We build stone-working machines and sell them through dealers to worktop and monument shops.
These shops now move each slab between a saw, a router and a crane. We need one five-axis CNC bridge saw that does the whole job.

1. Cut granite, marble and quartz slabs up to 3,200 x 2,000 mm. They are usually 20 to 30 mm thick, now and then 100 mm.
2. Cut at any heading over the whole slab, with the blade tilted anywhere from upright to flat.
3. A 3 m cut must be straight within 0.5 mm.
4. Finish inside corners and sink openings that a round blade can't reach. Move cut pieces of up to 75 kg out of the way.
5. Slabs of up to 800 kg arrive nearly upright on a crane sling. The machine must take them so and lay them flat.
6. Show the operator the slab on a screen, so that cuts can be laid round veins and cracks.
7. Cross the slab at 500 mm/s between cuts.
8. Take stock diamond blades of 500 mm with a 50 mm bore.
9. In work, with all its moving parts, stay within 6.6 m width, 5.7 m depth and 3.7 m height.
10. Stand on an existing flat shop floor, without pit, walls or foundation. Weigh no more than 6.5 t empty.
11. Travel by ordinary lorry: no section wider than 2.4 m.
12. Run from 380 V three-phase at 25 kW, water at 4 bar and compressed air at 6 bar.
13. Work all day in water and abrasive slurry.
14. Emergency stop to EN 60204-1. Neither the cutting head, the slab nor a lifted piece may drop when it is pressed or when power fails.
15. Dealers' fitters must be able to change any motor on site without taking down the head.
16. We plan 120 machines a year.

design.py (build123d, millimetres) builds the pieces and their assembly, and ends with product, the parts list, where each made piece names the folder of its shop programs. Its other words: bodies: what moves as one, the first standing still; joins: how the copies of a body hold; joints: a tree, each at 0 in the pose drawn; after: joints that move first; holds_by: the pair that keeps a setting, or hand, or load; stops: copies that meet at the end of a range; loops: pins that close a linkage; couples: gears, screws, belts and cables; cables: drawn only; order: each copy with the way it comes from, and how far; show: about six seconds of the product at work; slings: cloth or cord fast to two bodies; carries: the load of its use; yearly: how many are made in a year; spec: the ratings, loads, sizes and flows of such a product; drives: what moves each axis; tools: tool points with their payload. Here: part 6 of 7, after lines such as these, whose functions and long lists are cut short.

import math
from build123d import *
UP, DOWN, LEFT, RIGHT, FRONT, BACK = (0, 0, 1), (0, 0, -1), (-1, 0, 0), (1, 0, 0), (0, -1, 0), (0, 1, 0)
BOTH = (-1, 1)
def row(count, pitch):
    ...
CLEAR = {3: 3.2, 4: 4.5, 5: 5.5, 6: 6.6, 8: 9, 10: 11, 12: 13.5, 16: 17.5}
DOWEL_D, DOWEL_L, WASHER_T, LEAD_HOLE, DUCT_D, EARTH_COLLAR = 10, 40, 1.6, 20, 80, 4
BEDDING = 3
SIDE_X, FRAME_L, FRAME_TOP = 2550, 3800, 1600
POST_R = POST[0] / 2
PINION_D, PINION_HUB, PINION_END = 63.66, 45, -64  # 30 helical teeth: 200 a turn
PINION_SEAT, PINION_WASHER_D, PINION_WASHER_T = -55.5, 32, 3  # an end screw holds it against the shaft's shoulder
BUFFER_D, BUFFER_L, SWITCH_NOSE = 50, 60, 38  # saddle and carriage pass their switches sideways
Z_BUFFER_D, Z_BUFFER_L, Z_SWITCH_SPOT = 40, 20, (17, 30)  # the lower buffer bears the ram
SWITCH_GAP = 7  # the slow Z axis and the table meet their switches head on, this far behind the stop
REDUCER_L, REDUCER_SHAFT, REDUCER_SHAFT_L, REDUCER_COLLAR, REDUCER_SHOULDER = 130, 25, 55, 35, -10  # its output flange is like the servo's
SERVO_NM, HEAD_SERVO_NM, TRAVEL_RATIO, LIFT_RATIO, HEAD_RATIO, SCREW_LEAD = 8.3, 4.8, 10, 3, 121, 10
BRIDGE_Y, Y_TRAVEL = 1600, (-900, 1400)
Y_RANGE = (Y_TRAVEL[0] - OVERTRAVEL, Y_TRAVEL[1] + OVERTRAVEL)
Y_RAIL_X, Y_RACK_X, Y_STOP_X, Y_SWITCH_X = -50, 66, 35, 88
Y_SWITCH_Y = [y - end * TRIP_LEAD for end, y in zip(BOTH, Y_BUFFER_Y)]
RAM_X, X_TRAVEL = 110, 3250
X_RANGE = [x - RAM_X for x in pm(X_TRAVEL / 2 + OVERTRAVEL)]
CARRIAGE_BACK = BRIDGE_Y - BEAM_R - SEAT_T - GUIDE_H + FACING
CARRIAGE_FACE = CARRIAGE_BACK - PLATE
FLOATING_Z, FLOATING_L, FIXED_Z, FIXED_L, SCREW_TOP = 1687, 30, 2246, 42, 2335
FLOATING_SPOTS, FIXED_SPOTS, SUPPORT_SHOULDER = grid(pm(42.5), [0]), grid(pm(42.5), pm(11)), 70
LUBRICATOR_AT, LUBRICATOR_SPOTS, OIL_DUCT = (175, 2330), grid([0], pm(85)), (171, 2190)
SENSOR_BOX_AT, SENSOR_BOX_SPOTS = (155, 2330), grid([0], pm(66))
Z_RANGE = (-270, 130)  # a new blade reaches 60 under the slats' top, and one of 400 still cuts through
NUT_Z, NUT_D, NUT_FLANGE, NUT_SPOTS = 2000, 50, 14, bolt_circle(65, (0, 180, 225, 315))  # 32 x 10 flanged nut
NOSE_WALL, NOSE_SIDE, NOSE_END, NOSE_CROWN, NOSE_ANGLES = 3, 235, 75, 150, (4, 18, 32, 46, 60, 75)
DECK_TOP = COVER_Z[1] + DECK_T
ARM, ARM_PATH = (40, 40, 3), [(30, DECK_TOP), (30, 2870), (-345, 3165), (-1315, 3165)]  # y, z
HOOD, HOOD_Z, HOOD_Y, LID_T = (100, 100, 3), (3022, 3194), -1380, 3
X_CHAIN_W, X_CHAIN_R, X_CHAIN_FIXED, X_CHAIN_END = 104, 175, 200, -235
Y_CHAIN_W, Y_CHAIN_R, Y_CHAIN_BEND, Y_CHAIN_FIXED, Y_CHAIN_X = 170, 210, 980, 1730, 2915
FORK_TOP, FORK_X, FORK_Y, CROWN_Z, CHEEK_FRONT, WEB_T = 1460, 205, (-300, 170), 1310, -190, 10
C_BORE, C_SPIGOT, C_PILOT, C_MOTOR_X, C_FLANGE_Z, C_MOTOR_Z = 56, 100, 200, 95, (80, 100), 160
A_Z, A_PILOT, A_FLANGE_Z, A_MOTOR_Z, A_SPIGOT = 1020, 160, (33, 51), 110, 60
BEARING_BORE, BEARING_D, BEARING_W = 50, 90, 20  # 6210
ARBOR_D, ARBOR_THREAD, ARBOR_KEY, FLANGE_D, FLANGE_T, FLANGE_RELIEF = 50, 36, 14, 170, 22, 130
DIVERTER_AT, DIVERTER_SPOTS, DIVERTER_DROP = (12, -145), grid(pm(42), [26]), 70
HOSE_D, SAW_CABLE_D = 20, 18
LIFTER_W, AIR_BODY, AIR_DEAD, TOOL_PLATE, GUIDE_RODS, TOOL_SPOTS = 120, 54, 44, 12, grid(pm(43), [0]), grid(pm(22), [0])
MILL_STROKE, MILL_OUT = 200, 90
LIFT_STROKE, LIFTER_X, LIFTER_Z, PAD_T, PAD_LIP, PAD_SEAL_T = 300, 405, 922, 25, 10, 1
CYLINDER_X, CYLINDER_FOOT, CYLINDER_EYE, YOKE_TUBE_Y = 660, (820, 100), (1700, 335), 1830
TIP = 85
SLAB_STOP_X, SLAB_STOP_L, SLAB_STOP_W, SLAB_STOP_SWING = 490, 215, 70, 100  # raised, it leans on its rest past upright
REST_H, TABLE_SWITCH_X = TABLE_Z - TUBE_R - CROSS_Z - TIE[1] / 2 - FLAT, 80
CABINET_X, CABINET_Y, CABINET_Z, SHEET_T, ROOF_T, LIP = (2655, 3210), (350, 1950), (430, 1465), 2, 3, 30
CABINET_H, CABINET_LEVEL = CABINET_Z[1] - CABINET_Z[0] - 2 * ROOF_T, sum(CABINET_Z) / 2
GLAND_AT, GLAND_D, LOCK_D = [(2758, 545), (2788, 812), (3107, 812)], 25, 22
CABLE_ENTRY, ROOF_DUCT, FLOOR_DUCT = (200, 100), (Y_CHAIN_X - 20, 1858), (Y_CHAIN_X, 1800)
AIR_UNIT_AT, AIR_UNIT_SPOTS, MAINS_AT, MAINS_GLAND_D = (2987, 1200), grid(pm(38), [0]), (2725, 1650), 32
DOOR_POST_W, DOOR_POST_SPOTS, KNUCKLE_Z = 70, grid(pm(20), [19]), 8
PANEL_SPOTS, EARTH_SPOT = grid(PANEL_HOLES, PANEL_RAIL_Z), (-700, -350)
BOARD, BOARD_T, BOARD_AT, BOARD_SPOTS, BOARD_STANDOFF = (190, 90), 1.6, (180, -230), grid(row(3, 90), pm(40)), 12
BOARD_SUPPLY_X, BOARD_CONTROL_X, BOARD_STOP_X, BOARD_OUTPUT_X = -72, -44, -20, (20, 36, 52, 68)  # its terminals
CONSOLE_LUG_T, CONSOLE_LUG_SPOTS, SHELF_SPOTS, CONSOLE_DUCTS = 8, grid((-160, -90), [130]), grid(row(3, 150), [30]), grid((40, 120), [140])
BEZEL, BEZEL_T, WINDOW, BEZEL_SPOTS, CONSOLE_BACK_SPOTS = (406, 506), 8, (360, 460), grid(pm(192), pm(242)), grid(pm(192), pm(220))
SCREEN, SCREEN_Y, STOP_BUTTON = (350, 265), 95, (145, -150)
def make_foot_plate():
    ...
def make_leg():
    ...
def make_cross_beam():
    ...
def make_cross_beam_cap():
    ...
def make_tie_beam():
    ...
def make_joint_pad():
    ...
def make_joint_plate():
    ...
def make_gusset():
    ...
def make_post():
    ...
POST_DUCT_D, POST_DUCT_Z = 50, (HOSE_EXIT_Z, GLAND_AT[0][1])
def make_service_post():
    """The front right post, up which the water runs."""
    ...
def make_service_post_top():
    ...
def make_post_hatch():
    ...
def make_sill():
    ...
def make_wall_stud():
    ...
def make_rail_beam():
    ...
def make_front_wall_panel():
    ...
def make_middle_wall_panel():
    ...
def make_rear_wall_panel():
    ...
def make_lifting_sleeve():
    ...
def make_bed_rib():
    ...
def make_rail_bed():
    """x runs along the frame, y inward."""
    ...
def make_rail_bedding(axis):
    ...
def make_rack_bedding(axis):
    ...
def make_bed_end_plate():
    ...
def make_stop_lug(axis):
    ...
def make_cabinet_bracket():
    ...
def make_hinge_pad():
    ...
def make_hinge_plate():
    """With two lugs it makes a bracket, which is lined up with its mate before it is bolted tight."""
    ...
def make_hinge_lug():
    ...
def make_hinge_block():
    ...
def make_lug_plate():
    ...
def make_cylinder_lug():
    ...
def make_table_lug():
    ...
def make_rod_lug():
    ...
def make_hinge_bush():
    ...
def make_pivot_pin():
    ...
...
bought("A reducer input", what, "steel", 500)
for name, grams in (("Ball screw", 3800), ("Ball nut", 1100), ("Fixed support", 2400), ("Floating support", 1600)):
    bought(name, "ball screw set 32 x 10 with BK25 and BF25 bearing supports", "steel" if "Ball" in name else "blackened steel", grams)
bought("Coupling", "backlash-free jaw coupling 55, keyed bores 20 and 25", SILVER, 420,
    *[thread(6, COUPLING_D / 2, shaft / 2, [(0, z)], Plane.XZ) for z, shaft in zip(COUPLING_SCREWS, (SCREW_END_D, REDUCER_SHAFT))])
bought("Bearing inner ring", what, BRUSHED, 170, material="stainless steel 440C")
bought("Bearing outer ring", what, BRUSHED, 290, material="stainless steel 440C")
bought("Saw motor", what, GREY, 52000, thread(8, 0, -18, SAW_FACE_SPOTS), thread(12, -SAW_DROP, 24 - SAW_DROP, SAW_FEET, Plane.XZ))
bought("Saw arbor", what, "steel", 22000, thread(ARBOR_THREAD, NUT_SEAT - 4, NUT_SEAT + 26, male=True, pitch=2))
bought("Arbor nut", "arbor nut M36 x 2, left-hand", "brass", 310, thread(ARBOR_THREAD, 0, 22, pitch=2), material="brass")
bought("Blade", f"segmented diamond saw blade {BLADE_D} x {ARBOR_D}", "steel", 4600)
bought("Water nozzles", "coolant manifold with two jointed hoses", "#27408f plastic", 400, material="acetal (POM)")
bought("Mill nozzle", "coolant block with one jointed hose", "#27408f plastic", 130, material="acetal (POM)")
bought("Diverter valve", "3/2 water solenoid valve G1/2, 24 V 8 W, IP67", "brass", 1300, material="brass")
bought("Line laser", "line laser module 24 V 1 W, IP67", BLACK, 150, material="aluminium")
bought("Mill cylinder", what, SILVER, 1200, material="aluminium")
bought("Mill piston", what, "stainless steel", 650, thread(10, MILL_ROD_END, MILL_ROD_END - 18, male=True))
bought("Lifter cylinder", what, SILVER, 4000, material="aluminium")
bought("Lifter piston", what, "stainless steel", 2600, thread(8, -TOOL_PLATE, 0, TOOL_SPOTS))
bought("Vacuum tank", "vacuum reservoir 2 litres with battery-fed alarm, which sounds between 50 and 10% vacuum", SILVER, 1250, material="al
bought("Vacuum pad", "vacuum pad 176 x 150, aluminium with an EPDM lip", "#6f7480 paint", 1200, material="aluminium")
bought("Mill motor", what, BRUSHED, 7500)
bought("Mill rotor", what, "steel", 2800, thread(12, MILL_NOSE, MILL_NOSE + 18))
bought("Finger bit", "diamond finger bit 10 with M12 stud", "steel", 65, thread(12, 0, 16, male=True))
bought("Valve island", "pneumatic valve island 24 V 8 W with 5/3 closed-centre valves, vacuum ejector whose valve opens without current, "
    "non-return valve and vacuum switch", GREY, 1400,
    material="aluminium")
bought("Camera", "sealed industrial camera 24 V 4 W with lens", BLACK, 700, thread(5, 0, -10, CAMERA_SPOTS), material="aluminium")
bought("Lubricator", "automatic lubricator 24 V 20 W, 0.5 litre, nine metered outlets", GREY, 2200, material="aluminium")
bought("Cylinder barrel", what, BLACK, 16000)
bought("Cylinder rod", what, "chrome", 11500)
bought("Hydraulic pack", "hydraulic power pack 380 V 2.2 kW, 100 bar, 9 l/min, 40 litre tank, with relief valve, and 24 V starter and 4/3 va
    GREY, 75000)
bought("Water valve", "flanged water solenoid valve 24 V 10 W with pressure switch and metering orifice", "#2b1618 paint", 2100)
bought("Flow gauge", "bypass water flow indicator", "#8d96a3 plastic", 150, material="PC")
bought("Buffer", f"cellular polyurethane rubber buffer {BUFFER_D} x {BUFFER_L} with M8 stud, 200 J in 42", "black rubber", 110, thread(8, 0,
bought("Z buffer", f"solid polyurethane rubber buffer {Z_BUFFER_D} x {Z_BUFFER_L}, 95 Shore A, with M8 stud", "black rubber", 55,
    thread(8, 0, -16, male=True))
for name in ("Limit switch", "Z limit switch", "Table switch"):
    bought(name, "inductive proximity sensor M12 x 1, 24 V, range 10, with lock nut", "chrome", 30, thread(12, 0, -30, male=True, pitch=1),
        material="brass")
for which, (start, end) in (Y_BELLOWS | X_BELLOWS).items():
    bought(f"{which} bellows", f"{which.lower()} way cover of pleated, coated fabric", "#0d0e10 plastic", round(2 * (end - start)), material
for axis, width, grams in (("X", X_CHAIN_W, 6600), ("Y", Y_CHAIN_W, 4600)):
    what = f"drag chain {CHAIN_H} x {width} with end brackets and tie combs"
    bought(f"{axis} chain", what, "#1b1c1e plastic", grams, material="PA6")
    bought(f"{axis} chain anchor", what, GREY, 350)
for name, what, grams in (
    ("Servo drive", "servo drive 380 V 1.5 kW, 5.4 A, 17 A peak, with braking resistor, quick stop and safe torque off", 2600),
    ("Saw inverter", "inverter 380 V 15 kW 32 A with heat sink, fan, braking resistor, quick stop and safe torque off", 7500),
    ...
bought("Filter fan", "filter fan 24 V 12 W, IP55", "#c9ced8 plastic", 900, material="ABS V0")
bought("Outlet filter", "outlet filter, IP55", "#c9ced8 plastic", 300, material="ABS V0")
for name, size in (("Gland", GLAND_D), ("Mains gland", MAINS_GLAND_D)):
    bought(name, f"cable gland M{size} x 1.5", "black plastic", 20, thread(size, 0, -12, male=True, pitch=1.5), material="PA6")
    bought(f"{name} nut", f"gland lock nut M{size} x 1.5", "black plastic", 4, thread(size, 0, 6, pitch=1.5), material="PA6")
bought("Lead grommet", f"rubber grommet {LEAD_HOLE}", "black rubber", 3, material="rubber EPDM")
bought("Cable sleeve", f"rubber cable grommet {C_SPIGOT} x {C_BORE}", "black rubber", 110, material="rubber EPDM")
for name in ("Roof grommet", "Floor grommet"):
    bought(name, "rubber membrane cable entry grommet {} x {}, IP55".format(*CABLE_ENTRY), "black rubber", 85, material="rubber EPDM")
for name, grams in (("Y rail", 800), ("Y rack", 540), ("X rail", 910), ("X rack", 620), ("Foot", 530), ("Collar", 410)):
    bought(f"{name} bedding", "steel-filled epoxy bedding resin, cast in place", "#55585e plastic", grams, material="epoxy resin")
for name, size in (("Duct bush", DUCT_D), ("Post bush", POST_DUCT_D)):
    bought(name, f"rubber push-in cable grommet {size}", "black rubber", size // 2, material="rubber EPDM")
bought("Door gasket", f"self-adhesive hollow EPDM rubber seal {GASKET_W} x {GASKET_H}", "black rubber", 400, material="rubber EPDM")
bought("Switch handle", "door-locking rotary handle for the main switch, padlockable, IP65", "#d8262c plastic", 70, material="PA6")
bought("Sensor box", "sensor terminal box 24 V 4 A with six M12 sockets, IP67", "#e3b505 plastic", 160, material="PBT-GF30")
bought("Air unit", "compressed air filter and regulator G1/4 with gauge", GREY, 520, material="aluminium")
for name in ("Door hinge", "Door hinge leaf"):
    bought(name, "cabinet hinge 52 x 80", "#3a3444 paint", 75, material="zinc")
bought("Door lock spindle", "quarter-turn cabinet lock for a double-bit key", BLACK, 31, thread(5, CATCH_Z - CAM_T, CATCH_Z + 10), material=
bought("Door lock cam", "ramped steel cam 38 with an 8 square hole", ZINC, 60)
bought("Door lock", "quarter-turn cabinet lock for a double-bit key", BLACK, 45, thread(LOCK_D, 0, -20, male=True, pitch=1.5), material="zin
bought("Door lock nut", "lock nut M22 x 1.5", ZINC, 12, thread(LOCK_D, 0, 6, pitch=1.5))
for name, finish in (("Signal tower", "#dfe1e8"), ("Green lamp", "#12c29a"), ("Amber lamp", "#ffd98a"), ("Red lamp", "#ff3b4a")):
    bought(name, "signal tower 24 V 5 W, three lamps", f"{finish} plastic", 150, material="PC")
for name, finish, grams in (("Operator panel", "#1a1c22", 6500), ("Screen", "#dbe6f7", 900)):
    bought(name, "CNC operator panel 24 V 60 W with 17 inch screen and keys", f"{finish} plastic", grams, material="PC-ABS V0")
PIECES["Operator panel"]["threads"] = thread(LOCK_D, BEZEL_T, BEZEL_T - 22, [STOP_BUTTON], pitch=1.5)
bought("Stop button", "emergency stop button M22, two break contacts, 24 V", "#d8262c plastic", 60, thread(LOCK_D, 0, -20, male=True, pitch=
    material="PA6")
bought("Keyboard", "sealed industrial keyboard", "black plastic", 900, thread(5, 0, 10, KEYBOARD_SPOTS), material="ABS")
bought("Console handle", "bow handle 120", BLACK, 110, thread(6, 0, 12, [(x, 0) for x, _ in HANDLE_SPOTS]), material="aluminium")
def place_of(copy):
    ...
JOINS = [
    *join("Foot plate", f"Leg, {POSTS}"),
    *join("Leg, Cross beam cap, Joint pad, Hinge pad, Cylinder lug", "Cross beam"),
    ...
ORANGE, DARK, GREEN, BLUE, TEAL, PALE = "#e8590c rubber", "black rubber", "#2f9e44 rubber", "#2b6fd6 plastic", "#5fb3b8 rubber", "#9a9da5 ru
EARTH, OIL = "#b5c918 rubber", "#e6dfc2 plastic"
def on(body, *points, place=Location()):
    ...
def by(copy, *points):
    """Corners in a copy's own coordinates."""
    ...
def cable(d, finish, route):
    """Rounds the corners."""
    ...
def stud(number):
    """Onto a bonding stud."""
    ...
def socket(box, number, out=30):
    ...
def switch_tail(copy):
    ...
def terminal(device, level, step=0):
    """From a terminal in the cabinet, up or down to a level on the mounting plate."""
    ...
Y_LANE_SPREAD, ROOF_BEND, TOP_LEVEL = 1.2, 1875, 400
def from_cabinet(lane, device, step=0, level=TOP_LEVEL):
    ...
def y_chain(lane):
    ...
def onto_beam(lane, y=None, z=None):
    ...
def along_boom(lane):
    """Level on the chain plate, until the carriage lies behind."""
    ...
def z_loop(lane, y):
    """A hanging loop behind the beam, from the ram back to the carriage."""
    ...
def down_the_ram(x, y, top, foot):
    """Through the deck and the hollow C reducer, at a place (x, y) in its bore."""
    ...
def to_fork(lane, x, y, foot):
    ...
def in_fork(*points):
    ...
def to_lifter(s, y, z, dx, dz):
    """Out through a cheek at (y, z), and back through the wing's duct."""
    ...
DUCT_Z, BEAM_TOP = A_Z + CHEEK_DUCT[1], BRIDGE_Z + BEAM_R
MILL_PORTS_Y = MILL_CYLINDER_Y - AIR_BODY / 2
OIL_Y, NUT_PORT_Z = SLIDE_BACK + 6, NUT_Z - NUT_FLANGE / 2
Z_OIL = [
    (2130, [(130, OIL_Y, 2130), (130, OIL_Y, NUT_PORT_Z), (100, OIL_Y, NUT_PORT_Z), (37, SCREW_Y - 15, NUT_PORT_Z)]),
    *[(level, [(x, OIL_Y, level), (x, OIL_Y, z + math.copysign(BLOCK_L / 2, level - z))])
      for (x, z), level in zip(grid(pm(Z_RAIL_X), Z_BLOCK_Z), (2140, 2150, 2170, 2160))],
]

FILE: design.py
for k, (level, rest) in enumerate(Z_OIL):
    x, foot = OIL_DUCT[0] + row(5, 4.5)[k], NUT_Z - 40
    loop = [(x, CARRIAGE_BACK + 30, OIL_DUCT[1]), (x, CARRIAGE_FACE - 20, OIL_DUCT[1]), (x, CARRIAGE_FACE - 20, foot)]
    route = by("Lubricator-1", (LUBRICATOR_AT[0] - x, -70, 30)) + on("carriage", *loop, place=Pos(RAM_X, 0))
    cable(4, OIL, route + on("ram", (x, OIL_Y, foot), (x, OIL_Y, level), *rest, place=Pos(RAM_X, 0)))

# Camera, valves, sensors and lubricator
cable(6, GREEN, from_cabinet("camera", "Motion controller-1", -40, TOP_LEVEL + 35) + along_boom("camera")
      + on("ram", *[(x, ARM_PATH[0][0], DECK_TOP + ARM_ENTRY_Z) for x in (-190, 4)], *[(0, *corner) for corner in ARM_PATH[1:-1]],
          (0, HOOD_Y + 32, ARM_PATH[-1][1]), place=HEAD))
cable(7, PALE, from_cabinet("valves", "Motion controller-1", 0, TOP_LEVEL + 45) + along_boom("valves")
    + by("Valve island-1", (-304, -130, 265), (0, -110, 110), (0, -110, 25), (0, -60, 25)))
cable(5, BLUE, from_cabinet("valve power", "Safety relay-1", 48, -125) + along_boom("valve power")
    + by("Valve island-1", (-200, -160, 264), (12, -120, 130), (12, -120, 25), (12, -60, 25)))
cable(6, PALE, from_cabinet("carriage", "Motion controller-1", 40, TOP_LEVEL + 55) + z_loop("carriage", 1818)
    + on("carriage", (RAM_X, 1818, 2490), (RAM_X + SENSOR_BOX_AT[0], CARRIAGE_FACE - 60, 2510)) + socket("Sensor box-1", 5))
cable(5, PALE, by("Lubricator-1", (-10, 70, 40), (-10, 165, 40)) + by("Sensor box-1", (40, 165, 60), (40, SENSOR_PORTS[3], 60))
    + socket("Sensor box-1", 3))
cable(4, PALE, switch_tail("Z limit switch-1") + by("Sensor box-1", (0, -674, 8), (0, -150, 8), (0, -90, 60)) + socket("Sensor box-1", 0))
cable(4, PALE, switch_tail("Z limit switch-2") + by("Sensor box-1", (-45, SENSOR_PORTS[1], 60)) + socket("Sensor box-1", 1))
for n, lane, y in ((3, "left end", BRIDGE_Y + 12), (4, "right end", BRIDGE_Y + 6)):
    tail = switch_tail(f"Limit switch-{n}")
    x, front, _ = tail[1][1]
    cable(4, PALE, from_cabinet(lane, "Motion controller-1", 20 * n, TOP_LEVEL + 45 + 6 * n) + onto_beam(lane, y, BEAM_TOP + 4)
        + on("bridge", (x, y, BEAM_TOP + 4), (x, front + 30, BEAM_TOP + 4)) + tail[::-1])
for n, y in enumerate(Y_SWITCH_Y, 1):
    x, z, duct_y = SIDE_X + Y_SWITCH_X, CABINET_Z[1] + 55 + 5 * n, ROOF_DUCT[1] + 10 * n
    route = switch_tail(f"Limit switch-{n}") + on("base", (x, y, z), (x + 34, y, z), (x + 34, duct_y, z), (2815, duct_y, z),
        (2815, duct_y, CABINET_LEVEL + TOP_LEVEL + 70 + 6 * n))
    cable(4, PALE, route + terminal("Motion controller-1", TOP_LEVEL + 70 + 6 * n, -50 - 15 * n)[::-1])
cable(6, PALE, by("Valve island-1", (-25, -60, 30), (-25, -95, 30)) + down_the_ram(-4, -23, DECK_TOP + 30, 1335) + socket("Sensor box-2", 2))
cable(4, PALE, by("Line laser-1", (0, 0, 0), (0, 0, -60)) + in_fork((130, -60, 1415), (50, 50, 1410)) + socket("Sensor box-2", 3, 20))
cable(4, PALE, in_fork((224, MILL_PORTS_Y, DUCT_Z - 24), (224, 18, DUCT_Z - 24), (90, 18, DUCT_Z - 24)) + socket("Sensor box-2", 4))
cable(4, PALE, by("Diverter valve-1", (-85, -10, DIVERTER_DROP - 20), (-110, -10, DIVERTER_DROP - 20)) + in_fork((-80, 0, 1410), (-50, 50, 1405))
    + socket("Sensor box-2", 1))
for s, n, port in ((-1, 1, 0), (1, 2, 5)):
    cable(4, PALE, socket("Sensor box-2", port)[::-1] + to_lifter(s, 16, DUCT_Z - 13, 4, -4)
        + by(f"Lifter cylinder-{n}", (-s * 30, AIR_BODY / 2 + 40, 289), (-s * 30, AIR_BODY / 2, 289)))

# Cabinet wiring: size, colour, level, and each end's device and terminal
for d, finish, level, *ends in (
    (22, DARK, -38, "Main switch-1", 0, "Line filter-1", 0),
    (22, DARK, -422, "Line filter-1", 5, "Contactor-1", 0),
    (12, DARK, -450, "Line filter-1", -25, "Control breaker-1", 0),
    (8, DARK, -132, "Control breaker-1", 0, "Power supply-1", -18),
    (22, DARK, -86, "Contactor-1", -15, "Terminal strip-1", -135),
    (SAW_CABLE_D, DARK, -42, "Saw inverter-1", -60, "Terminal strip-1", -110),
    (8, DARK, -65, "Mill inverter-1", 0, "Terminal strip-1", -92),
    *[(7, DARK, 90 - 12 * k, f"Servo drive-{k + 1}", -20, "Terminal strip-1", step) for k, step in enumerate((-75, -60, -45, 0, 100, 70))],
    *[(5, GREEN, 355, f"Servo drive-{k}", 30, f"Servo drive-{k + 1}", -30) for k in range(1, 6)],
    (5, GREEN, 355, "Motion controller-1", 92, "Mill inverter-1", -40),
    (5, GREEN, 382, "Mill inverter-1", 40, "Saw inverter-1", -60),
    (5, GREEN, 382, "Saw inverter-1", 60, "Servo drive-1", -30),
    (5, BLUE, -115, "Power supply-1", 10, "Terminal strip-1", 25),
    (5, BLUE, -10, "Power supply-1", -2, "Motion controller-1", 80),
    (5, BLUE, -145, "Power supply-1", 22, "Safety relay-1", -48),
    (5, BLUE, -345, "Terminal strip-1", -130, "Relay board-1", BOARD_SUPPLY_X),
    (6, BLUE, -330, "Safety relay-1", -30, "Contactor-1", 25),
    (7, BLUE, -320, "Safety relay-1", 30, "Relay board-1", BOARD_STOP_X),
    (5, PALE, -18, "Safety relay-1", -36, "Motion controller-1", 65),
    (6, PALE, -20, "Safety relay-1", 14, "Saw inverter-1", 93),
    (6, PALE, 0, "Saw inverter-1", -90, "Mill inverter-1", 40),
    (6, PALE, 5, "Safety relay-1", 30, "Servo drive-1", -33),
    *[(6, PALE, 108, f"Servo drive-{k}", 33, f"Servo drive-{k + 1}", -33) for k in range(1, 6)],
    (7, PALE, -60, "Motion controller-1", 50, "Relay board-1", BOARD_CONTROL_X),
    *[(5, BLUE, -135 - 8 * k, f"Servo drive-{k + 4}", 20, "Relay board-1", x) for k, x in enumerate(BOARD_OUTPUT_X[:3])],
):
    cable(d, finish, terminal(ends[0], level, ends[1]) + terminal(ends[2], level, ends[3])[::-1])
for device, level, step in (("Main switch-1", EARTH_SPOT[1], 0), ("Terminal strip-1", -455, 130)):
    cable(6, EARTH, terminal(device, level, step) + by("Mounting plate-1", (EARTH_SPOT[0], level, 48)) + by("Earth stud-1", (0, 0, 6)))
cable(4, PALE, by("Table switch-1", (0, 0, -34), (0, 0, -60))
    + on("base", (2600, 2180, 200), (2845, FLOOR_DUCT[1], 290), (2845, FLOOR_DUCT[1], CABINET_LEVEL)) + terminal("Motion controller-1", 0, -50)[::-1])
cable(5, BLUE, by("Filter fan-1", (0, 0, -75), (0, 0, -100)) + terminal("Terminal strip-1", -420, -110)[::-1])
cable(6, PALE, by("Signal tower-1", (0, 0, 0), (0, 0, -420)) + terminal("Motion controller-1", 98, -80)[::-1])

# Bonding, from the earth bar to the cabinet, its doors, the frame and the links; the saw motor's earth core bonds the cradle
cable(5, EARTH, by("Earth stud-1", (0, 0, 6), (0, 0, 70), (0, 300, 70)) + stud(1))
cable(5, EARTH, terminal("Terminal strip-1", -160, 145) + stud(2))
for n in (1, 2):
    cable(4, EARTH, stud(n)[::-1] + by(f"Bonding stud-{n + 2}", (0, 0, 110)) + stud(n + 2)[1:])
cable(6, EARTH, terminal("Terminal strip-1", -330, 142) + by("Bonding stud-5", (0, 200, 90), (0, 0, 90)) + stud(5)[1:])
for k, (lane, route) in enumerate((
    ("bridge earth", y_chain("bridge earth") + by("Bonding stud-6", (142, 0, 36))),
    ("carriage earth", z_loop("carriage earth", 1828)
        + on("carriage", (RAM_X, 1828, LUBRICATOR_AT[1]), (RAM_X - LUBRICATOR_AT[0], 1660, LUBRICATOR_AT[1]))),
    ("ram earth", along_boom("ram earth")),
    ("fork earth", to_fork("fork earth", 5, 21, CROWN_Z + 90)),
)):
    cable(5, EARTH, from_cabinet(lane, "Terminal strip-1", 112 + 8 * k, -110 - 8 * k) + route + stud(k + 6))

# Mains, hydraulic pack, water valve and console
cable(22, DARK, terminal("Main switch-1", -385) + on("base", (2800, 760, 535), (*MAINS_AT, 535), (*MAINS_AT, 12), (MAINS_AT[0], FRAME_L, 12)))
cable(10, DARK, terminal("Terminal strip-1", -330, 60) + on("base", (*FLOOR_DUCT, 600), (*FLOOR_DUCT, 300), (2990, 2060, 300))
    + by("Hydraulic pack-1", (340, -320, 480), (340, -28, 480)))
for x in BOARD_OUTPUT_X[1:]:
    route = terminal("Relay board-1", x - 400, x) + on("base", *[(FLOOR_DUCT[0] - x, FLOOR_DUCT[1], z) for z in (600, 300)], (2820 - x, 1990, 300))
    cable(5, PALE, route + by("Hydraulic pack-1", (170 - x, -390, 380), (260 - x, -230, 380), (260 - x, -170, 380)))
cable(9, PALE, terminal("Relay board-1", -430, BOARD_OUTPUT_X[0]) + by("Gland-1", (0, -25, -90), (0, 0, -35), (0, 0, CABINET_Y[0] - POST_R))
    + by("Water valve-1", (60, 50, -POST_R), (55, 0, -25), (17, 0, -25)))
for d, gland, device, step, level, (x, y), depth in ((9, 2, "Safety relay-1", 0, -55, STOP_BUTTON, -72),
    (12, 3, "Motion controller-1", 0, -35, (120, -60), -70)):
    (duct_x, duct_y), rise = CONSOLE_DUCTS[gland - 2], -CONSOLE_END - y
    route = terminal(device, level, step) + by(f"Gland-{gland}", (0, 0, -70), (0, 0, 80)) + by(f"Gland-{gland + 2}", (0, 0, 140), (0, 0, rise))
    cable(d, DARK, route + by("Operator panel-1", *[(x, y, -duct_y)] * (x != duct_x), (x, y, depth)))
cable(4, DARK, by("Keyboard-1", (-172, 75, 8), (-172, 92, 8)) + by("Operator panel-1", (-172, -228, 26), (-172, -228, BEZEL_T)))

def placed(name, piece):
    return [place * piece for place in PLACES[name]]


if __name__ == "__main__":
    assembly = Compound(children=[
        *placed("Foot plate", make_foot_plate()),  # Foot plate
        *placed("Leg", make_leg()),  # Leg
        *placed("Cross beam", make_cross_beam()),  # Cross beam
        *placed("Cross beam cap", make_cross_beam_cap()),  # Cross beam cap
        *placed("Tie beam", make_tie_beam()),  # Tie beam
        *placed("Joint pad", make_joint_pad()),  # Joint pad
        *placed("Hinge lug", make_hinge_lug()),  # Hinge lug
        *placed("Hinge pad", make_hinge_pad()),  # Hinge pad
        *placed("Hinge plate", make_hinge_plate()),  # Hinge plate
        *placed("Hinge bolt", make_screw(SCREWS["Hinge bolt"])),  # Hinge bolt
        *placed("Cylinder lug", make_cylinder_lug()),  # Cylinder lug
        *placed("Rest block", make_rest_block()),  # Rest block
        *placed("Rest screw", make_screw(SCREWS["Rest screw"])),  # Rest screw
        *placed("Rest nut", make_nut(16, 24, 14.8)),  # Rest nut
        *placed("Table switch", make_limit_switch(REST_H - SWITCH_GAP)),  # Table switch
        *placed("Levelling screw", make_screw(SCREWS["Levelling screw"])),  # Levelling screw
        *placed("Levelling nut", make_nut(24, 36, 21.5)),  # Levelling nut
        *placed("Post", make_post()),  # Post
        *placed("Service post", make_service_post()),  # Service post
        *placed("Service post top", make_service_post_top()),  # Service post top
        *placed("Post bush", make_duct_bush(POST_DUCT_D)),  # Post bush
        *placed("Post hatch", make_post_hatch()),  # Post hatch
        *placed("Hatch screw", make_screw(SCREWS["Hatch screw"])),  # Hatch screw
        *placed("Sill", make_sill()),  # Sill
        *placed("Wall stud", make_wall_stud()),  # Wall stud
        *placed("Rail beam", make_rail_beam()),  # Rail beam
        *placed("Front wall panel", make_front_wall_panel()),  # Front wall panel
        *placed("Middle wall panel", make_middle_wall_panel()),  # Middle wall panel
        *placed("Rear wall panel", make_rear_wall_panel()),  # Rear wall panel
        *placed("Lifting sleeve", make_lifting_sleeve()),  # Lifting sleeve
        *placed("Bed rib", make_bed_rib()),  # Bed rib
        *placed("Rail bed", make_rail_bed()),  # Rail bed
        *placed("Y rail bedding", make_rail_bedding("Y")),  # Y rail bedding
        *placed("Y rack bedding", make_rack_bedding("Y")),  # Y rack bedding
        *placed("X rail bedding", make_rail_bedding("X")),  # X rail bedding
        *placed("X rack bedding", make_rack_bedding("X")),  # X rack bedding
        *placed("Bed end plate", make_bed_end_plate()),  # Bed end plate
        *placed("Joint plate", make_joint_plate()),  # Joint plate
        *placed("Gusset", make_gusset()),  # Gusset
        *placed("Frame bolt", make_screw(SCREWS["Frame bolt"])),  # Frame bolt
        *placed("Frame washer", make_ring(17, 30, 3)),  # Frame washer
        *placed("Frame dowel", make_dowel()),  # Frame dowel
        *placed("Cabinet bracket", make_cabinet_bracket()),  # Cabinet bracket
        *placed("Water valve", make_water_valve()),  # Water valve
        *placed("Water valve screw", make_screw(SCREWS["Water valve screw"])),  # Water valve screw
        *placed("Flow gauge", make_flow_gauge()),  # Flow gauge
        *placed("Gauge screw", make_screw(SCREWS["Gauge screw"])),  # Gauge screw
        *placed("Hydraulic pack", make_hydraulic_pack()),  # Hydraulic pack
        *placed("Pack screw", make_screw(SCREWS["Pack screw"])),  # Pack screw
        *placed("Table front tube", make_table_front_tube()),  # Table front tube
        *placed("Table rear tube", make_table_rear_tube()),  # Table rear tube
        *placed("Table tube cap", make_table_tube_cap()),  # Table tube cap
        *placed("Table rib", make_table_rib()),  # Table rib
        *placed("Table yoke", make_table_yoke()),  # Table yoke
        *placed("Table lug", make_table_lug()),  # Table lug
        *placed("Hinge block", make_hinge_block()),  # Hinge block
        *placed("Lug plate", make_lug_plate()),  # Lug plate
        *placed("Lug plate bolt", make_screw(SCREWS["Lug plate bolt"])),  # Lug plate bolt
        *placed("Hinge bush", make_hinge_bush()),  # Hinge bush
        *placed("Rod lug", make_rod_lug()),  # Rod lug
        *placed("Slat strip", make_slat_strip()),  # Slat strip
        *placed("Slat bearer", make_slat_bearer()),  # Slat bearer
        *placed("Slat", make_slat()),  # Slat
        *placed("Slat screw", make_screw(SCREWS["Slat screw"])),  # Slat screw
        *placed("Slab stop", make_slab_stop()),  # Slab stop
        *placed("Stop sleeve", make_stop_sleeve()),  # Stop sleeve
        *placed("Stop bush", make_stop_bush()),  # Stop bush
        *placed("Stop pocket", make_stop_pocket()),  # Stop pocket
        *placed("Stop rest", make_stop_rest()),  # Stop rest
        *placed("Cylinder barrel", make_cylinder_barrel()),  # Cylinder barrel
        *placed("Cylinder rod", make_cylinder_rod()),  # Cylinder rod
        *placed("Slab stop bolt", make_screw(SCREWS["Slab stop bolt"])),  # Slab stop bolt
        *placed("Pivot pin", make_pivot_pin()),  # Pivot pin
        *placed("Pin retainer", make_pin_retainer()),  # Pin retainer
        *placed("Grease nipple", make_grease_nipple()),  # Grease nipple
        *placed("Pin screw", make_screw(SCREWS["Pin screw"])),  # Pin screw
        *placed("Y rail", make_rail("Y")),  # Y rail
        *placed("Y block", make_runner_block()),  # Y block
        *placed("Y rack", make_rack("Y")),  # Y rack
        *placed("Left saddle", make_left_saddle()),  # Left saddle
        *placed("Saddle end plate", make_saddle_end_plate()),  # Saddle end plate
        *placed("Saddle end screw", make_screw(SCREWS["Saddle end screw"])),  # Saddle end screw
        *placed("Stop lug", make_stop_lug("Y")),  # Stop lug
        *placed("Bridge foot", make_bridge_foot()),  # Bridge foot
        *placed("Foot bedding", make_bridge_foot(BEDDING)),  # Foot bedding
        *placed("Foot rib", make_foot_rib()),  # Foot rib
        *placed("Bridge cap", make_bridge_cap()),  # Bridge cap
        *placed("Y pinion", make_pinion()),  # Y pinion
        *placed("Travel reducer", make_planetary_case()),  # Travel reducer
        *placed("Travel reducer output", make_planetary_output()),  # Travel reducer output
        *placed("Travel reducer input", make_input_hub(REDUCER_L - 60)),  # Travel reducer input
        *placed("Travel servo", make_servo("Travel servo")),  # Travel servo
        *placed("Travel servo rotor", make_servo_rotor("Travel servo")),  # Travel servo rotor
        *placed("Right saddle", make_right_saddle()),  # Right saddle
        *placed("Bridge beam", make_bridge_beam()),  # Bridge beam
        *placed("Bridge bolt", make_screw(SCREWS["Bridge bolt"])),  # Bridge bolt
        *placed("Bridge dowel", make_dowel()),  # Bridge dowel
        *placed("Rail seat", make_rail_seat()),  # Rail seat
        *placed("Rack seat", make_rack_seat()),  # Rack seat
        *placed("Bridge end plate", make_bridge_end_plate()),  # Bridge end plate
        *placed("X stop lug", make_stop_lug("X")),  # X stop lug
        *placed("Switch tab", make_switch_tab()),  # Switch tab
        *placed("Chain arm", make_chain_arm()),  # Chain arm
        *placed("Chain tray", make_chain_tray()),  # Chain tray
        *placed("Tray screw", make_screw(SCREWS["Tray screw"])),  # Tray screw
        *placed("X rail", make_rail("X")),  # X rail
        *placed("X rack", make_rack("X")),  # X rack
        *placed("X block", make_runner_block()),  # X block
        *placed("Carriage plate", make_carriage_plate()),  # Carriage plate
        *placed("Drive shelf", make_drive_shelf()),  # Drive shelf
        *placed("Shelf brace", make_shelf_brace()),  # Shelf brace
        *placed("Rail riser", make_rail_riser()),  # Rail riser
        *placed("Z rail", make_rail("Z")),  # Z rail
        *placed("Striker", make_striker()),  # Striker
        *placed("Carriage end plate", make_carriage_end_plate()),  # Carriage end plate
        *placed("Carriage end screw", make_screw(SCREWS["Carriage end screw"])),  # Carriage end screw
        *placed("Buffer", make_buffer(BUFFER_D, BUFFER_L, 8)),  # Buffer
        *placed("Limit switch", make_limit_switch(SWITCH_NOSE)),  # Limit switch
        *placed("Z stop lug", make_stop_lug("Z")),  # Z stop lug
        *placed("Z buffer", make_buffer(Z_BUFFER_D, Z_BUFFER_L, 8)),  # Z buffer
        *placed("Z limit switch", make_limit_switch(Z_BUFFER_L - SWITCH_GAP)),  # Z limit switch
        *placed("Side shield", make_side_shield()),  # Side shield
        *placed("Shield screw", make_screw(SCREWS["Shield screw"])),  # Shield screw
        *placed("Drip plate", make_drip_plate()),  # Drip plate
        *placed("Drip plate screw", make_screw(SCREWS["Drip plate screw"])),  # Drip plate screw
        *placed("X pinion", make_pinion()),  # X pinion
        *placed("Motor shelf", make_motor_shelf()),  # Motor shelf
        *placed("Motor shelf screw", make_screw(SCREWS["Motor shelf screw"])),  # Motor shelf screw
        *placed("Lift reducer", make_planetary_case()),  # Lift reducer
        *placed("Lift reducer output", make_planetary_output()),  # Lift reducer output
        *placed("Lift reducer input", make_input_hub(REDUCER_L - 60)),  # Lift reducer input
        *placed("Lift servo", make_servo("Lift servo")),  # Lift servo
        *placed("Lift servo rotor", make_servo_rotor("Lift servo")),  # Lift servo rotor

        *placed("Fixed support", make_screw_support(FIXED_L, FIXED_SPOTS)),  # Fixed support
        *placed("Floating support", make_screw_support(FLOATING_L, FLOATING_SPOTS)),  # Floating support
        *placed("Support screw", make_screw(SCREWS["Support screw"])),  # Support screw
        *placed("Ball screw", make_ball_screw()),  # Ball screw
        *placed("Coupling", make_coupling()),  # Coupling
        *placed("Coupling set screw", make_screw(SCREWS["Coupling set screw"])),  # Coupling set screw
        *placed("Lubricator", make_lubricator()),  # Lubricator
        *placed("Lubricator screw", make_screw(SCREWS["Lubricator screw"])),  # Lubricator screw
        *placed("Sensor box", make_sensor_box()),  # Sensor box
        *placed("Z block", make_runner_block()),  # Z block
        *placed("Ball nut", make_ball_nut()),  # Ball nut
        *placed("Nut bracket", make_nut_bracket()),  # Nut bracket
        *placed("Ball nut screw", make_screw(SCREWS["Ball nut screw"])),  # Ball nut screw
        *placed("Slide plate", make_slide_plate()),  # Slide plate
        *placed("Slide apron", make_slide_apron()),  # Slide apron
        *placed("Apron screw", make_screw(SCREWS["Apron screw"])),  # Apron screw
        *placed("Nut bracket screw", make_screw(SCREWS["Nut bracket screw"])),  # Nut bracket screw
        *placed("Ram tube", make_ram_tube()),  # Ram tube
        *placed("Ram flange", make_ram_flange()),  # Ram flange
        *placed("Ram bolt", make_screw(SCREWS["Ram bolt"])),  # Ram bolt
        *placed("Ram foot", make_ram_foot()),  # Ram foot
        *placed("Ram collar", make_ram_collar()),  # Ram collar
        *placed("Collar bedding", make_ram_collar(BEDDING, CLEAR[12])),  # Collar bedding
        *placed("Ram foot screw", make_screw(SCREWS["Ram foot screw"])),  # Ram foot screw
        *placed("Ram dowel", make_dowel()),  # Ram dowel
        *placed("Ram foot dowel", make_dowel()),  # Ram foot dowel
        *placed("Vacuum tank", make_vacuum_tank()),  # Vacuum tank
        *placed("Tank screw", make_screw(SCREWS["Tank screw"])),  # Tank screw
        *placed("Ram top", make_ram_top()),  # Ram top
        *placed("Cover stay", make_cover_stay()),  # Cover stay
        *placed("Cover jacket", make_cover_jacket()),  # Cover jacket
        *placed("Jacket screw", make_screw(SCREWS["Jacket screw"])),  # Jacket screw
        *placed("Cover nose", make_cover_nose()),  # Cover nose
        *placed("Nose spacer", make_ring(6.4, 10, NOSE_WALL)),  # Nose spacer
        *placed("Nose washer", make_ring(6.4, 18, WASHER_T)),  # Nose washer
        *placed("Nose screw", make_screw(SCREWS["Nose screw"])),  # Nose screw
        *placed("Top deck", make_top_deck()),  # Top deck
        *placed("Deck screw", make_screw(SCREWS["Deck screw"])),  # Deck screw
        *placed("Duct bush", make_duct_bush(DUCT_D)),  # Duct bush
        *placed("Valve island", make_valve_island()),  # Valve island
        *placed("Valve screw", make_screw(SCREWS["Valve screw"])),  # Valve screw
        *placed("Camera post", make_camera_post()),  # Camera post
        *placed("Camera strut", make_camera_strut()),  # Camera strut
        *placed("Camera boom", make_camera_boom()),  # Camera boom
        *placed("Camera yoke", make_camera_yoke()),  # Camera yoke
        *placed("Camera hood", make_camera_hood()),  # Camera hood
        *placed("Camera lid", make_camera_lid()),  # Camera lid
        *placed("Lens cover", make_lens_cover()),  # Lens cover
        *placed("Lens cover screw", make_screw(SCREWS["Lens cover screw"])),  # Lens cover screw
        *placed("Lead grommet", make_lead_grommet()),  # Lead grommet
        *placed("Camera", make_camera()),  # Camera
        *placed("Camera screw", make_screw(SCREWS["Camera screw"])),  # Camera screw
        *placed("Yoke screw", make_screw(SCREWS["Yoke screw"])),  # Yoke screw
        *placed("Chain mast", make_chain_mast()),  # Chain mast
        *placed("Chain boom", make_chain_boom()),  # Chain boom
        *placed("Chain plate", make_chain_plate()),  # Chain plate
        *placed("C reducer", make_c_reducer()),  # C reducer
        *placed("C reducer output", make_c_output()),  # C reducer output
        *placed("C reducer input", make_input_hub(C_MOTOR_Z - 60)),  # C reducer input
        *placed("Head servo", make_servo("Head servo")),  # Head servo
        *placed("Head servo rotor", make_servo_rotor("Head servo")),  # Head servo rotor
        *placed("A reducer", make_a_reducer()),  # A reducer
        *placed("A reducer output", make_a_output()),  # A reducer output
        *placed("A reducer input", make_input_hub(A_MOTOR_Z - 45)),  # A reducer input
        *placed("C reducer screw", make_screw(SCREWS["C reducer screw"])),  # C reducer screw
        *placed("A reducer screw", make_screw(SCREWS["A reducer screw"])),  # A reducer screw
        *placed("Fork top", make_fork_top()),  # Fork top
        *placed("Fork screw", make_screw(SCREWS["Fork screw"])),  # Fork screw
        *placed("Cable sleeve", make_ring(C_BORE, C_SPIGOT + 0.4, 16)),  # Cable sleeve
        *placed("Drive cheek", make_drive_cheek()),  # Drive cheek
        *placed("Bearing cheek", make_bearing_cheek()),  # Bearing cheek
        *placed("Fork front", make_fork_front()),  # Fork front
        *placed("Fork back", make_fork_back()),  # Fork back
        *placed("Lifter wing", make_lifter_wing()),  # Lifter wing
        *placed("Wing screw", make_screw(SCREWS["Wing screw"])),  # Wing screw
        *placed("Housing stay", make_housing_stay()),  # Housing stay
        *placed("Sensor box screw", make_screw(SCREWS["Sensor box screw"])),  # Sensor box screw
        *placed("Line laser", make_line_laser()),  # Line laser
        *placed("Diverter valve", make_diverter_valve()),  # Diverter valve
        *placed("Diverter screw", make_screw(SCREWS["Diverter screw"])),  # Diverter screw
        *placed("Laser screw", make_screw(SCREWS["Laser screw"])),  # Laser screw
        *placed("Cradle drive side", make_cradle_drive_side()),  # Cradle drive side
        *placed("Cradle idle side", make_cradle_idle_side()),  # Cradle idle side
        *placed("Cradle plate", make_cradle_plate()),  # Cradle plate
        *placed("Cradle screw", make_screw(SCREWS["Cradle screw"])),  # Cradle screw
        *placed("Trunnion", make_trunnion()),  # Trunnion
        *placed("Bearing inner ring", make_ring(BEARING_BORE, 64, BEARING_W)),  # Bearing inner ring
        *placed("Trunnion retainer", make_trunnion_retainer()),  # Trunnion retainer
        *placed("Trunnion screw", make_screw(SCREWS["Trunnion screw"])),  # Trunnion screw
        *placed("Bearing outer ring", make_ring(64.1, BEARING_D, BEARING_W)),  # Bearing outer ring
        *placed("Bearing cap", make_bearing_cap()),  # Bearing cap
        *placed("Cap screw", make_screw(SCREWS["Cap screw"])),  # Cap screw
        *placed("Saw motor", make_saw_motor()),  # Saw motor
        *placed("Saw motor screw", make_screw(SCREWS["Saw motor screw"])),  # Saw motor screw
        *placed("Saw motor dowel", make_dowel()),  # Saw motor dowel
        *placed("Saw arbor", make_saw_arbor()),  # Saw arbor
        *placed("Inner flange", make_inner_flange()),  # Inner flange
        *placed("Blade", make_blade()),  # Blade
        *placed("Outer flange", make_outer_flange()),  # Outer flange
        *placed("Arbor nut", make_nut(ARBOR_THREAD, 55, 22)),  # Arbor nut
        *placed("Guard back", make_guard_back()),  # Guard back
        *placed("Guard screw", make_screw(SCREWS["Guard screw"])),  # Guard screw
        *placed("Guard rim", make_guard_rim()),  # Guard rim
        *placed("Guard post", make_guard_post()),  # Guard post
        *placed("Guard front", make_guard_front()),  # Guard front
        *placed("Guard front screw", make_screw(SCREWS["Guard front screw"])),  # Guard front screw
        *placed("Splash flap", make_splash_flap()),  # Splash flap
        *placed("Flap strip", make_flap_strip()),  # Flap strip
        *placed("Flap screw", make_screw(SCREWS["Flap screw"])),  # Flap screw
        *placed("Water nozzles", make_water_nozzles()),  # Water nozzles
        *placed("Nozzle screw", make_screw(SCREWS["Nozzle screw"])),  # Nozzle screw
        *placed("Hose clip", make_clip(HOSE_D)),  # Hose clip
        *placed("Cable clip", make_clip(SAW_CABLE_D)),  # Cable clip
        *placed("Clip screw", make_screw(SCREWS["Clip screw"])),  # Clip screw
        *placed("Mill rail", make_mill_rail()),  # Mill rail
        *placed("Mill rail screw", make_screw(SCREWS["Mill rail screw"])),  # Mill rail screw
        *placed("Mill block", make_mill_block()),  # Mill block
        *placed("Mill block screw", make_screw(SCREWS["Mill block screw"])),  # Mill block screw
        *placed("Mill plate", make_mill_plate()),  # Mill plate
        *placed("Mill nozzle", make_mill_nozzle()),  # Mill nozzle
        *placed("Mill nozzle screw", make_screw(SCREWS["Mill nozzle screw"])),  # Mill nozzle screw
        *placed("Mill cylinder", make_mill_cylinder()),  # Mill cylinder
        *placed("Mill piston", make_mill_piston()),  # Mill piston
        *placed("Mill cylinder screw", make_screw(SCREWS["Mill cylinder screw"])),  # Mill cylinder screw
        *placed("Spindle clamp", make_spindle_clamp()),  # Spindle clamp
        *placed("Clamp screw", make_screw(SCREWS["Clamp screw"])),  # Clamp screw
        *placed("Pinch screw", make_screw(SCREWS["Pinch screw"])),  # Pinch screw
        *placed("Mill motor", make_mill_motor()),  # Mill motor
        *placed("Mill rotor", make_mill_rotor()),  # Mill rotor
        *placed("Finger bit", make_finger_bit()),  # Finger bit
        *placed("Lifter cylinder", make_air_cylinder(LIFT_STROKE)),  # Lifter cylinder
        *placed("Lifter piston", make_air_piston(LIFT_STROKE)),  # Lifter piston
        *placed("Lifter housing", make_lifter_housing()),  # Lifter housing
        *placed("Head box", make_head_box()),  # Head box
        *placed("Head hood", make_head_hood()),  # Head hood
        *placed("Hood end", make_hood_end()),  # Hood end
        *placed("Lifter screw", make_screw(SCREWS["Lifter screw"])),  # Lifter screw
        *placed("Vacuum pad", make_vacuum_pad()),  # Vacuum pad
        *placed("Pad seal", make_ring(8.7, 14, PAD_SEAL_T)),  # Pad seal
        *placed("Pad screw", make_screw(SCREWS["Pad screw"])),  # Pad screw
        *placed("Housing screw", make_screw(SCREWS["Housing screw"])),  # Housing screw
        *placed("Box screw", make_screw(SCREWS["Box screw"])),  # Box screw
        *placed("Hood screw", make_screw(SCREWS["Hood screw"])),  # Hood screw
        *placed("Y rail screw", make_screw(SCREWS["Y rail screw"])),  # Y rail screw
        *placed("Y block screw", make_screw(SCREWS["Y block screw"])),  # Y block screw
        *placed("X rail screw", make_screw(SCREWS["X rail screw"])),  # X rail screw
        *placed("X block screw", make_screw(SCREWS["X block screw"])),  # X block screw
        *placed("Z rail screw", make_screw(SCREWS["Z rail screw"])),  # Z rail screw
        *placed("Z block screw", make_screw(SCREWS["Z block screw"])),  # Z block screw
        *placed("Y rack screw", make_screw(SCREWS["Y rack screw"])),  # Y rack screw
        *placed("Pinion washer", make_ring(10.5, PINION_WASHER_D, PINION_WASHER_T)),  # Pinion washer
        *placed("Pinion screw", make_screw(SCREWS["Pinion screw"])),  # Pinion screw
        *placed("X rack screw", make_screw(SCREWS["X rack screw"])),  # X rack screw
        *placed("Travel reducer screw", make_screw(SCREWS["Travel reducer screw"])),  # Travel reducer screw
        *placed("Lift reducer screw", make_screw(SCREWS["Lift reducer screw"])),  # Lift reducer screw
        *placed("Travel servo screw", make_screw(SCREWS["Travel servo screw"])),  # Travel servo screw
        *placed("Lift servo screw", make_screw(SCREWS["Lift servo screw"])),  # Lift servo screw
        *placed("Head servo screw", make_screw(SCREWS["Head servo screw"])),  # Head servo screw
        *placed("Front bellows", make_y_bellows("Front")),  # Front bellows
        *placed("Rear bellows", make_y_bellows("Rear")),  # Rear bellows
        *placed("Left bellows", make_x_bellows("Left")),  # Left bellows
        *placed("Right bellows", make_x_bellows("Right")),  # Right bellows
        *placed("X chain", make_drag_chain(x_chain_line(), X_CHAIN_W)),  # X chain
        *placed("X chain anchor", make_chain_anchor(X_CHAIN_W)),  # X chain anchor
        *placed("Y chain", make_drag_chain(y_chain_line(), Y_CHAIN_W)),  # Y chain
        *placed("Y chain anchor", make_chain_anchor(Y_CHAIN_W)),  # Y chain anchor
        *placed("X anchor screw", make_screw(SCREWS["X anchor screw"])),  # X anchor screw
        *placed("Y anchor screw", make_screw(SCREWS["Y anchor screw"])),  # Y anchor screw
        *placed("Cabinet floor", make_cabinet_floor()),  # Cabinet floor
        *placed("Cabinet shell", make_cabinet_shell()),  # Cabinet shell
        *placed("Cabinet roof", make_cabinet_roof()),  # Cabinet roof
        *placed("Cabinet screw", make_screw(SCREWS["Cabinet screw"])),  # Cabinet screw
        *placed("Door rail", make_door_rail()),  # Door rail
        *placed("Plate rail", make_plate_rail()),  # Plate rail
        *placed("Mounting plate", make_mounting_plate()),  # Mounting plate
        *placed("Mounting plate screw", make_screw(SCREWS["Mounting plate screw"])),  # Mounting plate screw
        *placed("Toothed washer", make_ring(6.4, 11, 0.7)),  # Toothed washer
        *placed("Earth stud", make_screw(SCREWS["Earth stud"])),  # Earth stud
        *placed("Servo drive", make_device("Servo drive")),  # Servo drive
        *placed("Device screw", make_screw(SCREWS["Device screw"])),  # Device screw
        *placed("Saw inverter", make_device("Saw inverter")),  # Saw inverter
        *placed("Mill inverter", make_device("Mill inverter")),  # Mill inverter
        *placed("Motion controller", make_device("Motion controller")),  # Motion controller
        *placed("Main switch", make_device("Main switch")),  # Main switch
        *placed("Line filter", make_device("Line filter")),  # Line filter
        *placed("Contactor", make_device("Contactor")),  # Contactor
        *placed("Control breaker", make_device("Control breaker")),  # Control breaker
        *placed("Power supply", make_device("Power supply")),  # Power supply
        *placed("Safety relay", make_device("Safety relay")),  # Safety relay
        *placed("Terminal strip", make_device("Terminal strip")),  # Terminal strip
        *placed("Board standoff", make_ring(3, 4.2, BOARD_STANDOFF)),  # Board standoff
        *placed("Relay board", make_relay_board()),  # Relay board
        *placed("Board screw", make_screw(SCREWS["Board screw"])),  # Board screw
        *placed("Filter fan", make_filter(55)),  # Filter fan
        *placed("Filter screw", make_screw(SCREWS["Filter screw"])),  # Filter screw
        *placed("Switch door", make_switch_door()),  # Switch door
        *placed("Door hinge", make_door_hinge()),  # Door hinge
        *placed("Door hinge leaf", make_door_hinge_leaf()),  # Door hinge leaf
        *placed("Door lock spindle", make_door_lock_spindle()),  # Door lock spindle
        *placed("Door lock", make_door_lock()),  # Door lock
        *placed("Door lock nut", make_nut(LOCK_D, 27, 6)),  # Door lock nut
        *placed("Door gasket", make_door_gasket()),  # Door gasket
        *placed("Outlet filter", make_filter(4)),  # Outlet filter
        *placed("Cabinet door", make_cabinet_door()),  # Cabinet door
        *placed("Switch handle", make_switch_handle()),  # Switch handle
        *placed("Switch handle screw", make_screw(SCREWS["Switch handle screw"])),  # Switch handle screw
        *placed("Door lock cam", make_door_lock_cam()),  # Door lock cam
        *placed("Cam screw", make_screw(SCREWS["Cam screw"])),  # Cam screw
        *placed("Door hinge screw", make_screw(SCREWS["Door hinge screw"])),  # Door hinge screw
        *placed("Door leaf screw", make_screw(SCREWS["Door leaf screw"])),  # Door leaf screw
        *placed("Door post", make_door_post()),  # Door post
        *placed("Door post screw", make_screw(SCREWS["Door post screw"])),  # Door post screw
        *placed("Mains gland", make_gland(MAINS_GLAND_D)),  # Mains gland
        *placed("Mains gland nut", make_nut(MAINS_GLAND_D, 41, 7)),  # Mains gland nut
        *placed("Gland", make_gland(GLAND_D)),  # Gland
        *placed("Gland nut", make_nut(GLAND_D, 32, 6)),  # Gland nut
        *placed("Roof grommet", make_entry_grommet("Roof grommet")),  # Roof grommet
        *placed("Floor grommet", make_entry_grommet("Floor grommet")),  # Floor grommet
        *placed("Air unit", make_air_unit()),  # Air unit
        *placed("Air unit screw", make_screw(SCREWS["Air unit screw"])),  # Air unit screw
        *placed("Signal tower", make_signal_tower()),  # Signal tower
        *placed("Tower screw", make_screw(SCREWS["Tower screw"])),  # Tower screw
        *placed("Green lamp", make_lamp()),  # Green lamp
        *placed("Amber lamp", make_lamp()),  # Amber lamp
        *placed("Red lamp", make_lamp()),  # Red lamp
        *placed("Console shell", make_console_shell()),  # Console shell
        *placed("Console top", make_console_top()),  # Console top
        *placed("Console bottom", make_console_bottom()),  # Console bottom
        *placed("Console back", make_console_back()),  # Console back
        *placed("Console back screw", make_screw(SCREWS["Console back screw"])),  # Console back screw
        *placed("Console lug", make_console_lug()),  # Console lug
        *placed("Console screw", make_screw(SCREWS["Console screw"])),  # Console screw
        *placed("Weld nut", make_nut(8, 14, 6.5)),  # Weld nut
        *placed("Operator panel", make_operator_panel()),  # Operator panel
        *placed("Bezel screw", make_screw(SCREWS["Bezel screw"])),  # Bezel screw
        *placed("Screen", make_screen()),  # Screen
        *placed("Stop button", make_stop_button()),  # Stop button
        *placed("Console handle", make_console_handle()),  # Console handle
        *placed("Handle screw", make_screw(SCREWS["Handle screw"])),  # Handle screw
        *placed("Keyboard shelf", make_keyboard_shelf()),  # Keyboard shelf
        *placed("Shelf screw", make_screw(SCREWS["Shelf screw"])),  # Shelf screw
        *placed("Keyboard", make_keyboard()),  # Keyboard
        *placed("Keyboard screw", make_screw(SCREWS["Keyboard screw"])),  # Keyboard screw
        *placed("Clinch nut M5", make_clinch_nut(5)),  # Clinch nut M5
        *placed("Clinch nut M6", make_clinch_nut(6)),  # Clinch nut M6
        *placed("Bonding stud", make_bonding_stud()),  # Bonding stud
        *placed("Bonding nut", make_nut(6, 10, 5.2)),  # Bonding nut
    ])


def joint(name, kind, on, moves, copy, travel=None, axis=UP, **more):
    """A joint through a copy's origin, along one of that copy's own axes."""
    place = place_of(copy)
    way = [round(v, 6) + 0.0 for v in (place * Pos(*axis)).position - place.position]
    return {"name": name, "type": kind, "on": on, "moves": moves, "at": list(place.position), "axis": way,
        **({"range": travel} if travel else {}), **more}


def gearing(follows, driver, ratio, *between):
    return {"follows": follows, "drive": driver, "ratio": ratio, "between": between, "unit": True}


def water_way(copy, inlet, outlet, bore):
    mouths = [list(point) for _, point, _ in by(copy, inlet, outlet)]
    return {"of": "water", "bar": 4, "in": mouths[0], "out": mouths[1], "bore": bore}


NOZZLE_MOUTH, MILL_MOUTH = Line(*NOZZLE_HOSES[0]) @ 0.97, Line(*MILL_HOSE[1:]) @ 0.95
EFFICIENCY, CYCLOID_EFFICIENCY, OVERLOAD, AIR_NEWTONS = 0.92, 0.75, 2.5, 630
PINION_TURN = round(360 / (math.pi * PINION_D), 3)  # degrees for each mm
RACK_NEWTONS = round(SERVO_NM * TRAVEL_RATIO * EFFICIENCY / (PINION_D / 2000))
SCREW_NEWTONS = round(SERVO_NM * LIFT_RATIO * EFFICIENCY**2 * 2000 * math.pi / SCREW_LEAD)
HEAD_NM = round(HEAD_SERVO_NM * HEAD_RATIO * CYCLOID_EFFICIENCY)
TIP_NM = 23000  # at the relief valve's 100 bar
TRAVEL_DRIVES = [("left Y", "Y", "bridge", "Y pinion-1", "Y rack-1", 1), ("right Y", "Y", "bridge", "Y pinion-2", "Y rack-2", -1),
    ("X", "X", "carriage", "X pinion-1", "X rack-1", -1)]
PAIRS = list(enumerate(SIDE_NAME.values(), 1))
PARKED = {"Y": Y_TRAVEL[1], "Z": Z_RANGE[1] - 10}

product = {
    "name": "Five-axis CNC bridge saw for stone slabs",
    "yearly": 120,

    "pieces": PIECES,
    "bodies": {body: [copy for copy in BODY_OF if BODY_OF[copy] == body] for body in dict.fromkeys(BODY_OF.values())},
    "joins": JOINS,
    "joints": [
        joint("Y", "slide", "base", "bridge", "Y block-1", Y_RANGE, RIGHT),
        joint("X", "slide", "bridge", "carriage", "X block-1", X_RANGE, RIGHT),
        joint("Z", "slide", "carriage", "ram", "Z block-1", Z_RANGE, RIGHT),
        joint("C", "hinge", "ram", "fork", "C reducer-1", (-185, 185)),
        joint("A", "hinge", "fork", "cradle", "Cradle plate-1", (0, 90), RIGHT),
        joint("saw", "hinge", "cradle", "blade", "Saw arbor-1", axis=DOWN),  # clockwise, seen from the nut
        joint("mill feed", "slide", "fork", "mill slide", "Mill block-1", (-MILL_OUT, MILL_STROKE - MILL_OUT), LEFT),
        joint("mill", "hinge", "mill slide", "mill tool", "Mill rotor-1", axis=DOWN),  # clockwise, seen from above
        *[joint(f"{side} lifter", "slide", "fork", f"{side} pad", f"Lifter piston-{n}", (0, LIFT_STROKE), DOWN) for n, side in PAIRS],
        joint("tip", "hinge", "base", "table", "Table lug-1", (0, TIP), after=PARKED),  # only while its key is held
        *[joint(f"{side} cylinder swing", "hinge", "base", f"{side} barrel", f"Cylinder barrel-{n}", None, RIGHT) for n, side in PAIRS],
        *[joint(f"{side} cylinder stroke", "slide", f"{side} barrel", f"{side} rod", f"Cylinder rod-{n}") for n, side in PAIRS],
        *[joint(f"{side} stop", "hinge", "table", f"{side} slab stop", f"Slab stop-{n}", (0, SLAB_STOP_SWING), holds_by="hand") for n, side in PAIRS],
        *[joint(f"{name} pinion", "hinge", body, f"{name} shaft", pinion) for name, _, body, pinion, _, _ in TRAVEL_DRIVES],
        *[joint(f"{name} motor", "hinge", body, f"{name} rotor", f"Travel servo-{n}") for n, (name, _, body, *_) in enumerate(TRAVEL_DRIVES, 1)],
        *[joint(f"{door} lock", "hinge", door, f"{door} lock", f"Door lock-{n}", (0, 90), holds_by=[f"Door lock-{n}", f"Door lock spindle-{n}"])
            for n, door in enumerate(DOORS, 1)],
        *[{"name": door, "type": "hinge", "on": "base", "moves": door, "at": [CABINET_X[1], y + end * KNUCKLE_Z, CABINET_LEVEL], "axis": [0, 0, end],
            "range": [0, 180], "after": {f"{door} lock": 90}, "holds_by": "hand"}
          for door, end, y in zip(DOORS, BOTH, CABINET_Y)],
        joint("Z screw", "hinge", "carriage", "Z shaft", "Coupling-1"),
        joint("Z motor", "hinge", "carriage", "Z rotor", "Lift servo-1"),
        joint("C motor", "hinge", "ram", "C rotor", "Head servo-1"),
        joint("A motor", "hinge", "fork", "A rotor", "Head servo-2"),
    ],
    "loops": [{"between": [f"{side} rod", "table"], "at": [s * CYLINDER_X, *CYLINDER_EYE], "axis": RIGHT} for s, side in SIDE_NAME.items()],
    "couples": [
        *[gearing(f"{name} pinion", axis, way * PINION_TURN, pinion, rack) for name, axis, _, pinion, rack, way in TRAVEL_DRIVES],
        *[gearing(f"{name} motor", f"{name} pinion", TRAVEL_RATIO, f"Travel reducer input-{n}", f"Travel reducer output-{n}")
            for n, (name, *_) in enumerate(TRAVEL_DRIVES, 1)],
        gearing("Z screw", "Z", -360 / SCREW_LEAD, "Ball screw-1", "Ball nut-1"),
        gearing("Z motor", "Z screw", LIFT_RATIO, "Lift reducer input-1", "Lift reducer output-1"),
        *[gearing(f"{axis} motor", axis, -HEAD_RATIO, f"{axis} reducer input-1", f"{axis} reducer output-1") for axis in "CA"],
    ],
    "stops": [
        *[{"joint": "Y", "at": end, "between": [f"Saddle end plate-{n}", f"Buffer-{n}"]} for n, end in enumerate(Y_RANGE, 1)],
        *[{"joint": "X", "at": end, "between": [f"Carriage end plate-{n}", f"Buffer-{n + 4}"]} for n, end in enumerate(X_RANGE, 1)],
        *[{"joint": "Z", "at": end, "between": ["Nut bracket-1", f"Z buffer-{n}"]} for n, end in enumerate(Z_RANGE, 1)],
        *[{"joint": f"{side} stop", "at": end, "between": [f"Slab stop-{n}", f"Stop rest-{2 * n - 1 + k}"]}
          for n, side in PAIRS for k, end in enumerate((0, SLAB_STOP_SWING))],
        {"joint": "tip", "at": 0, "between": ["Table rear tube-1", "Rest screw-1"]},
    ],
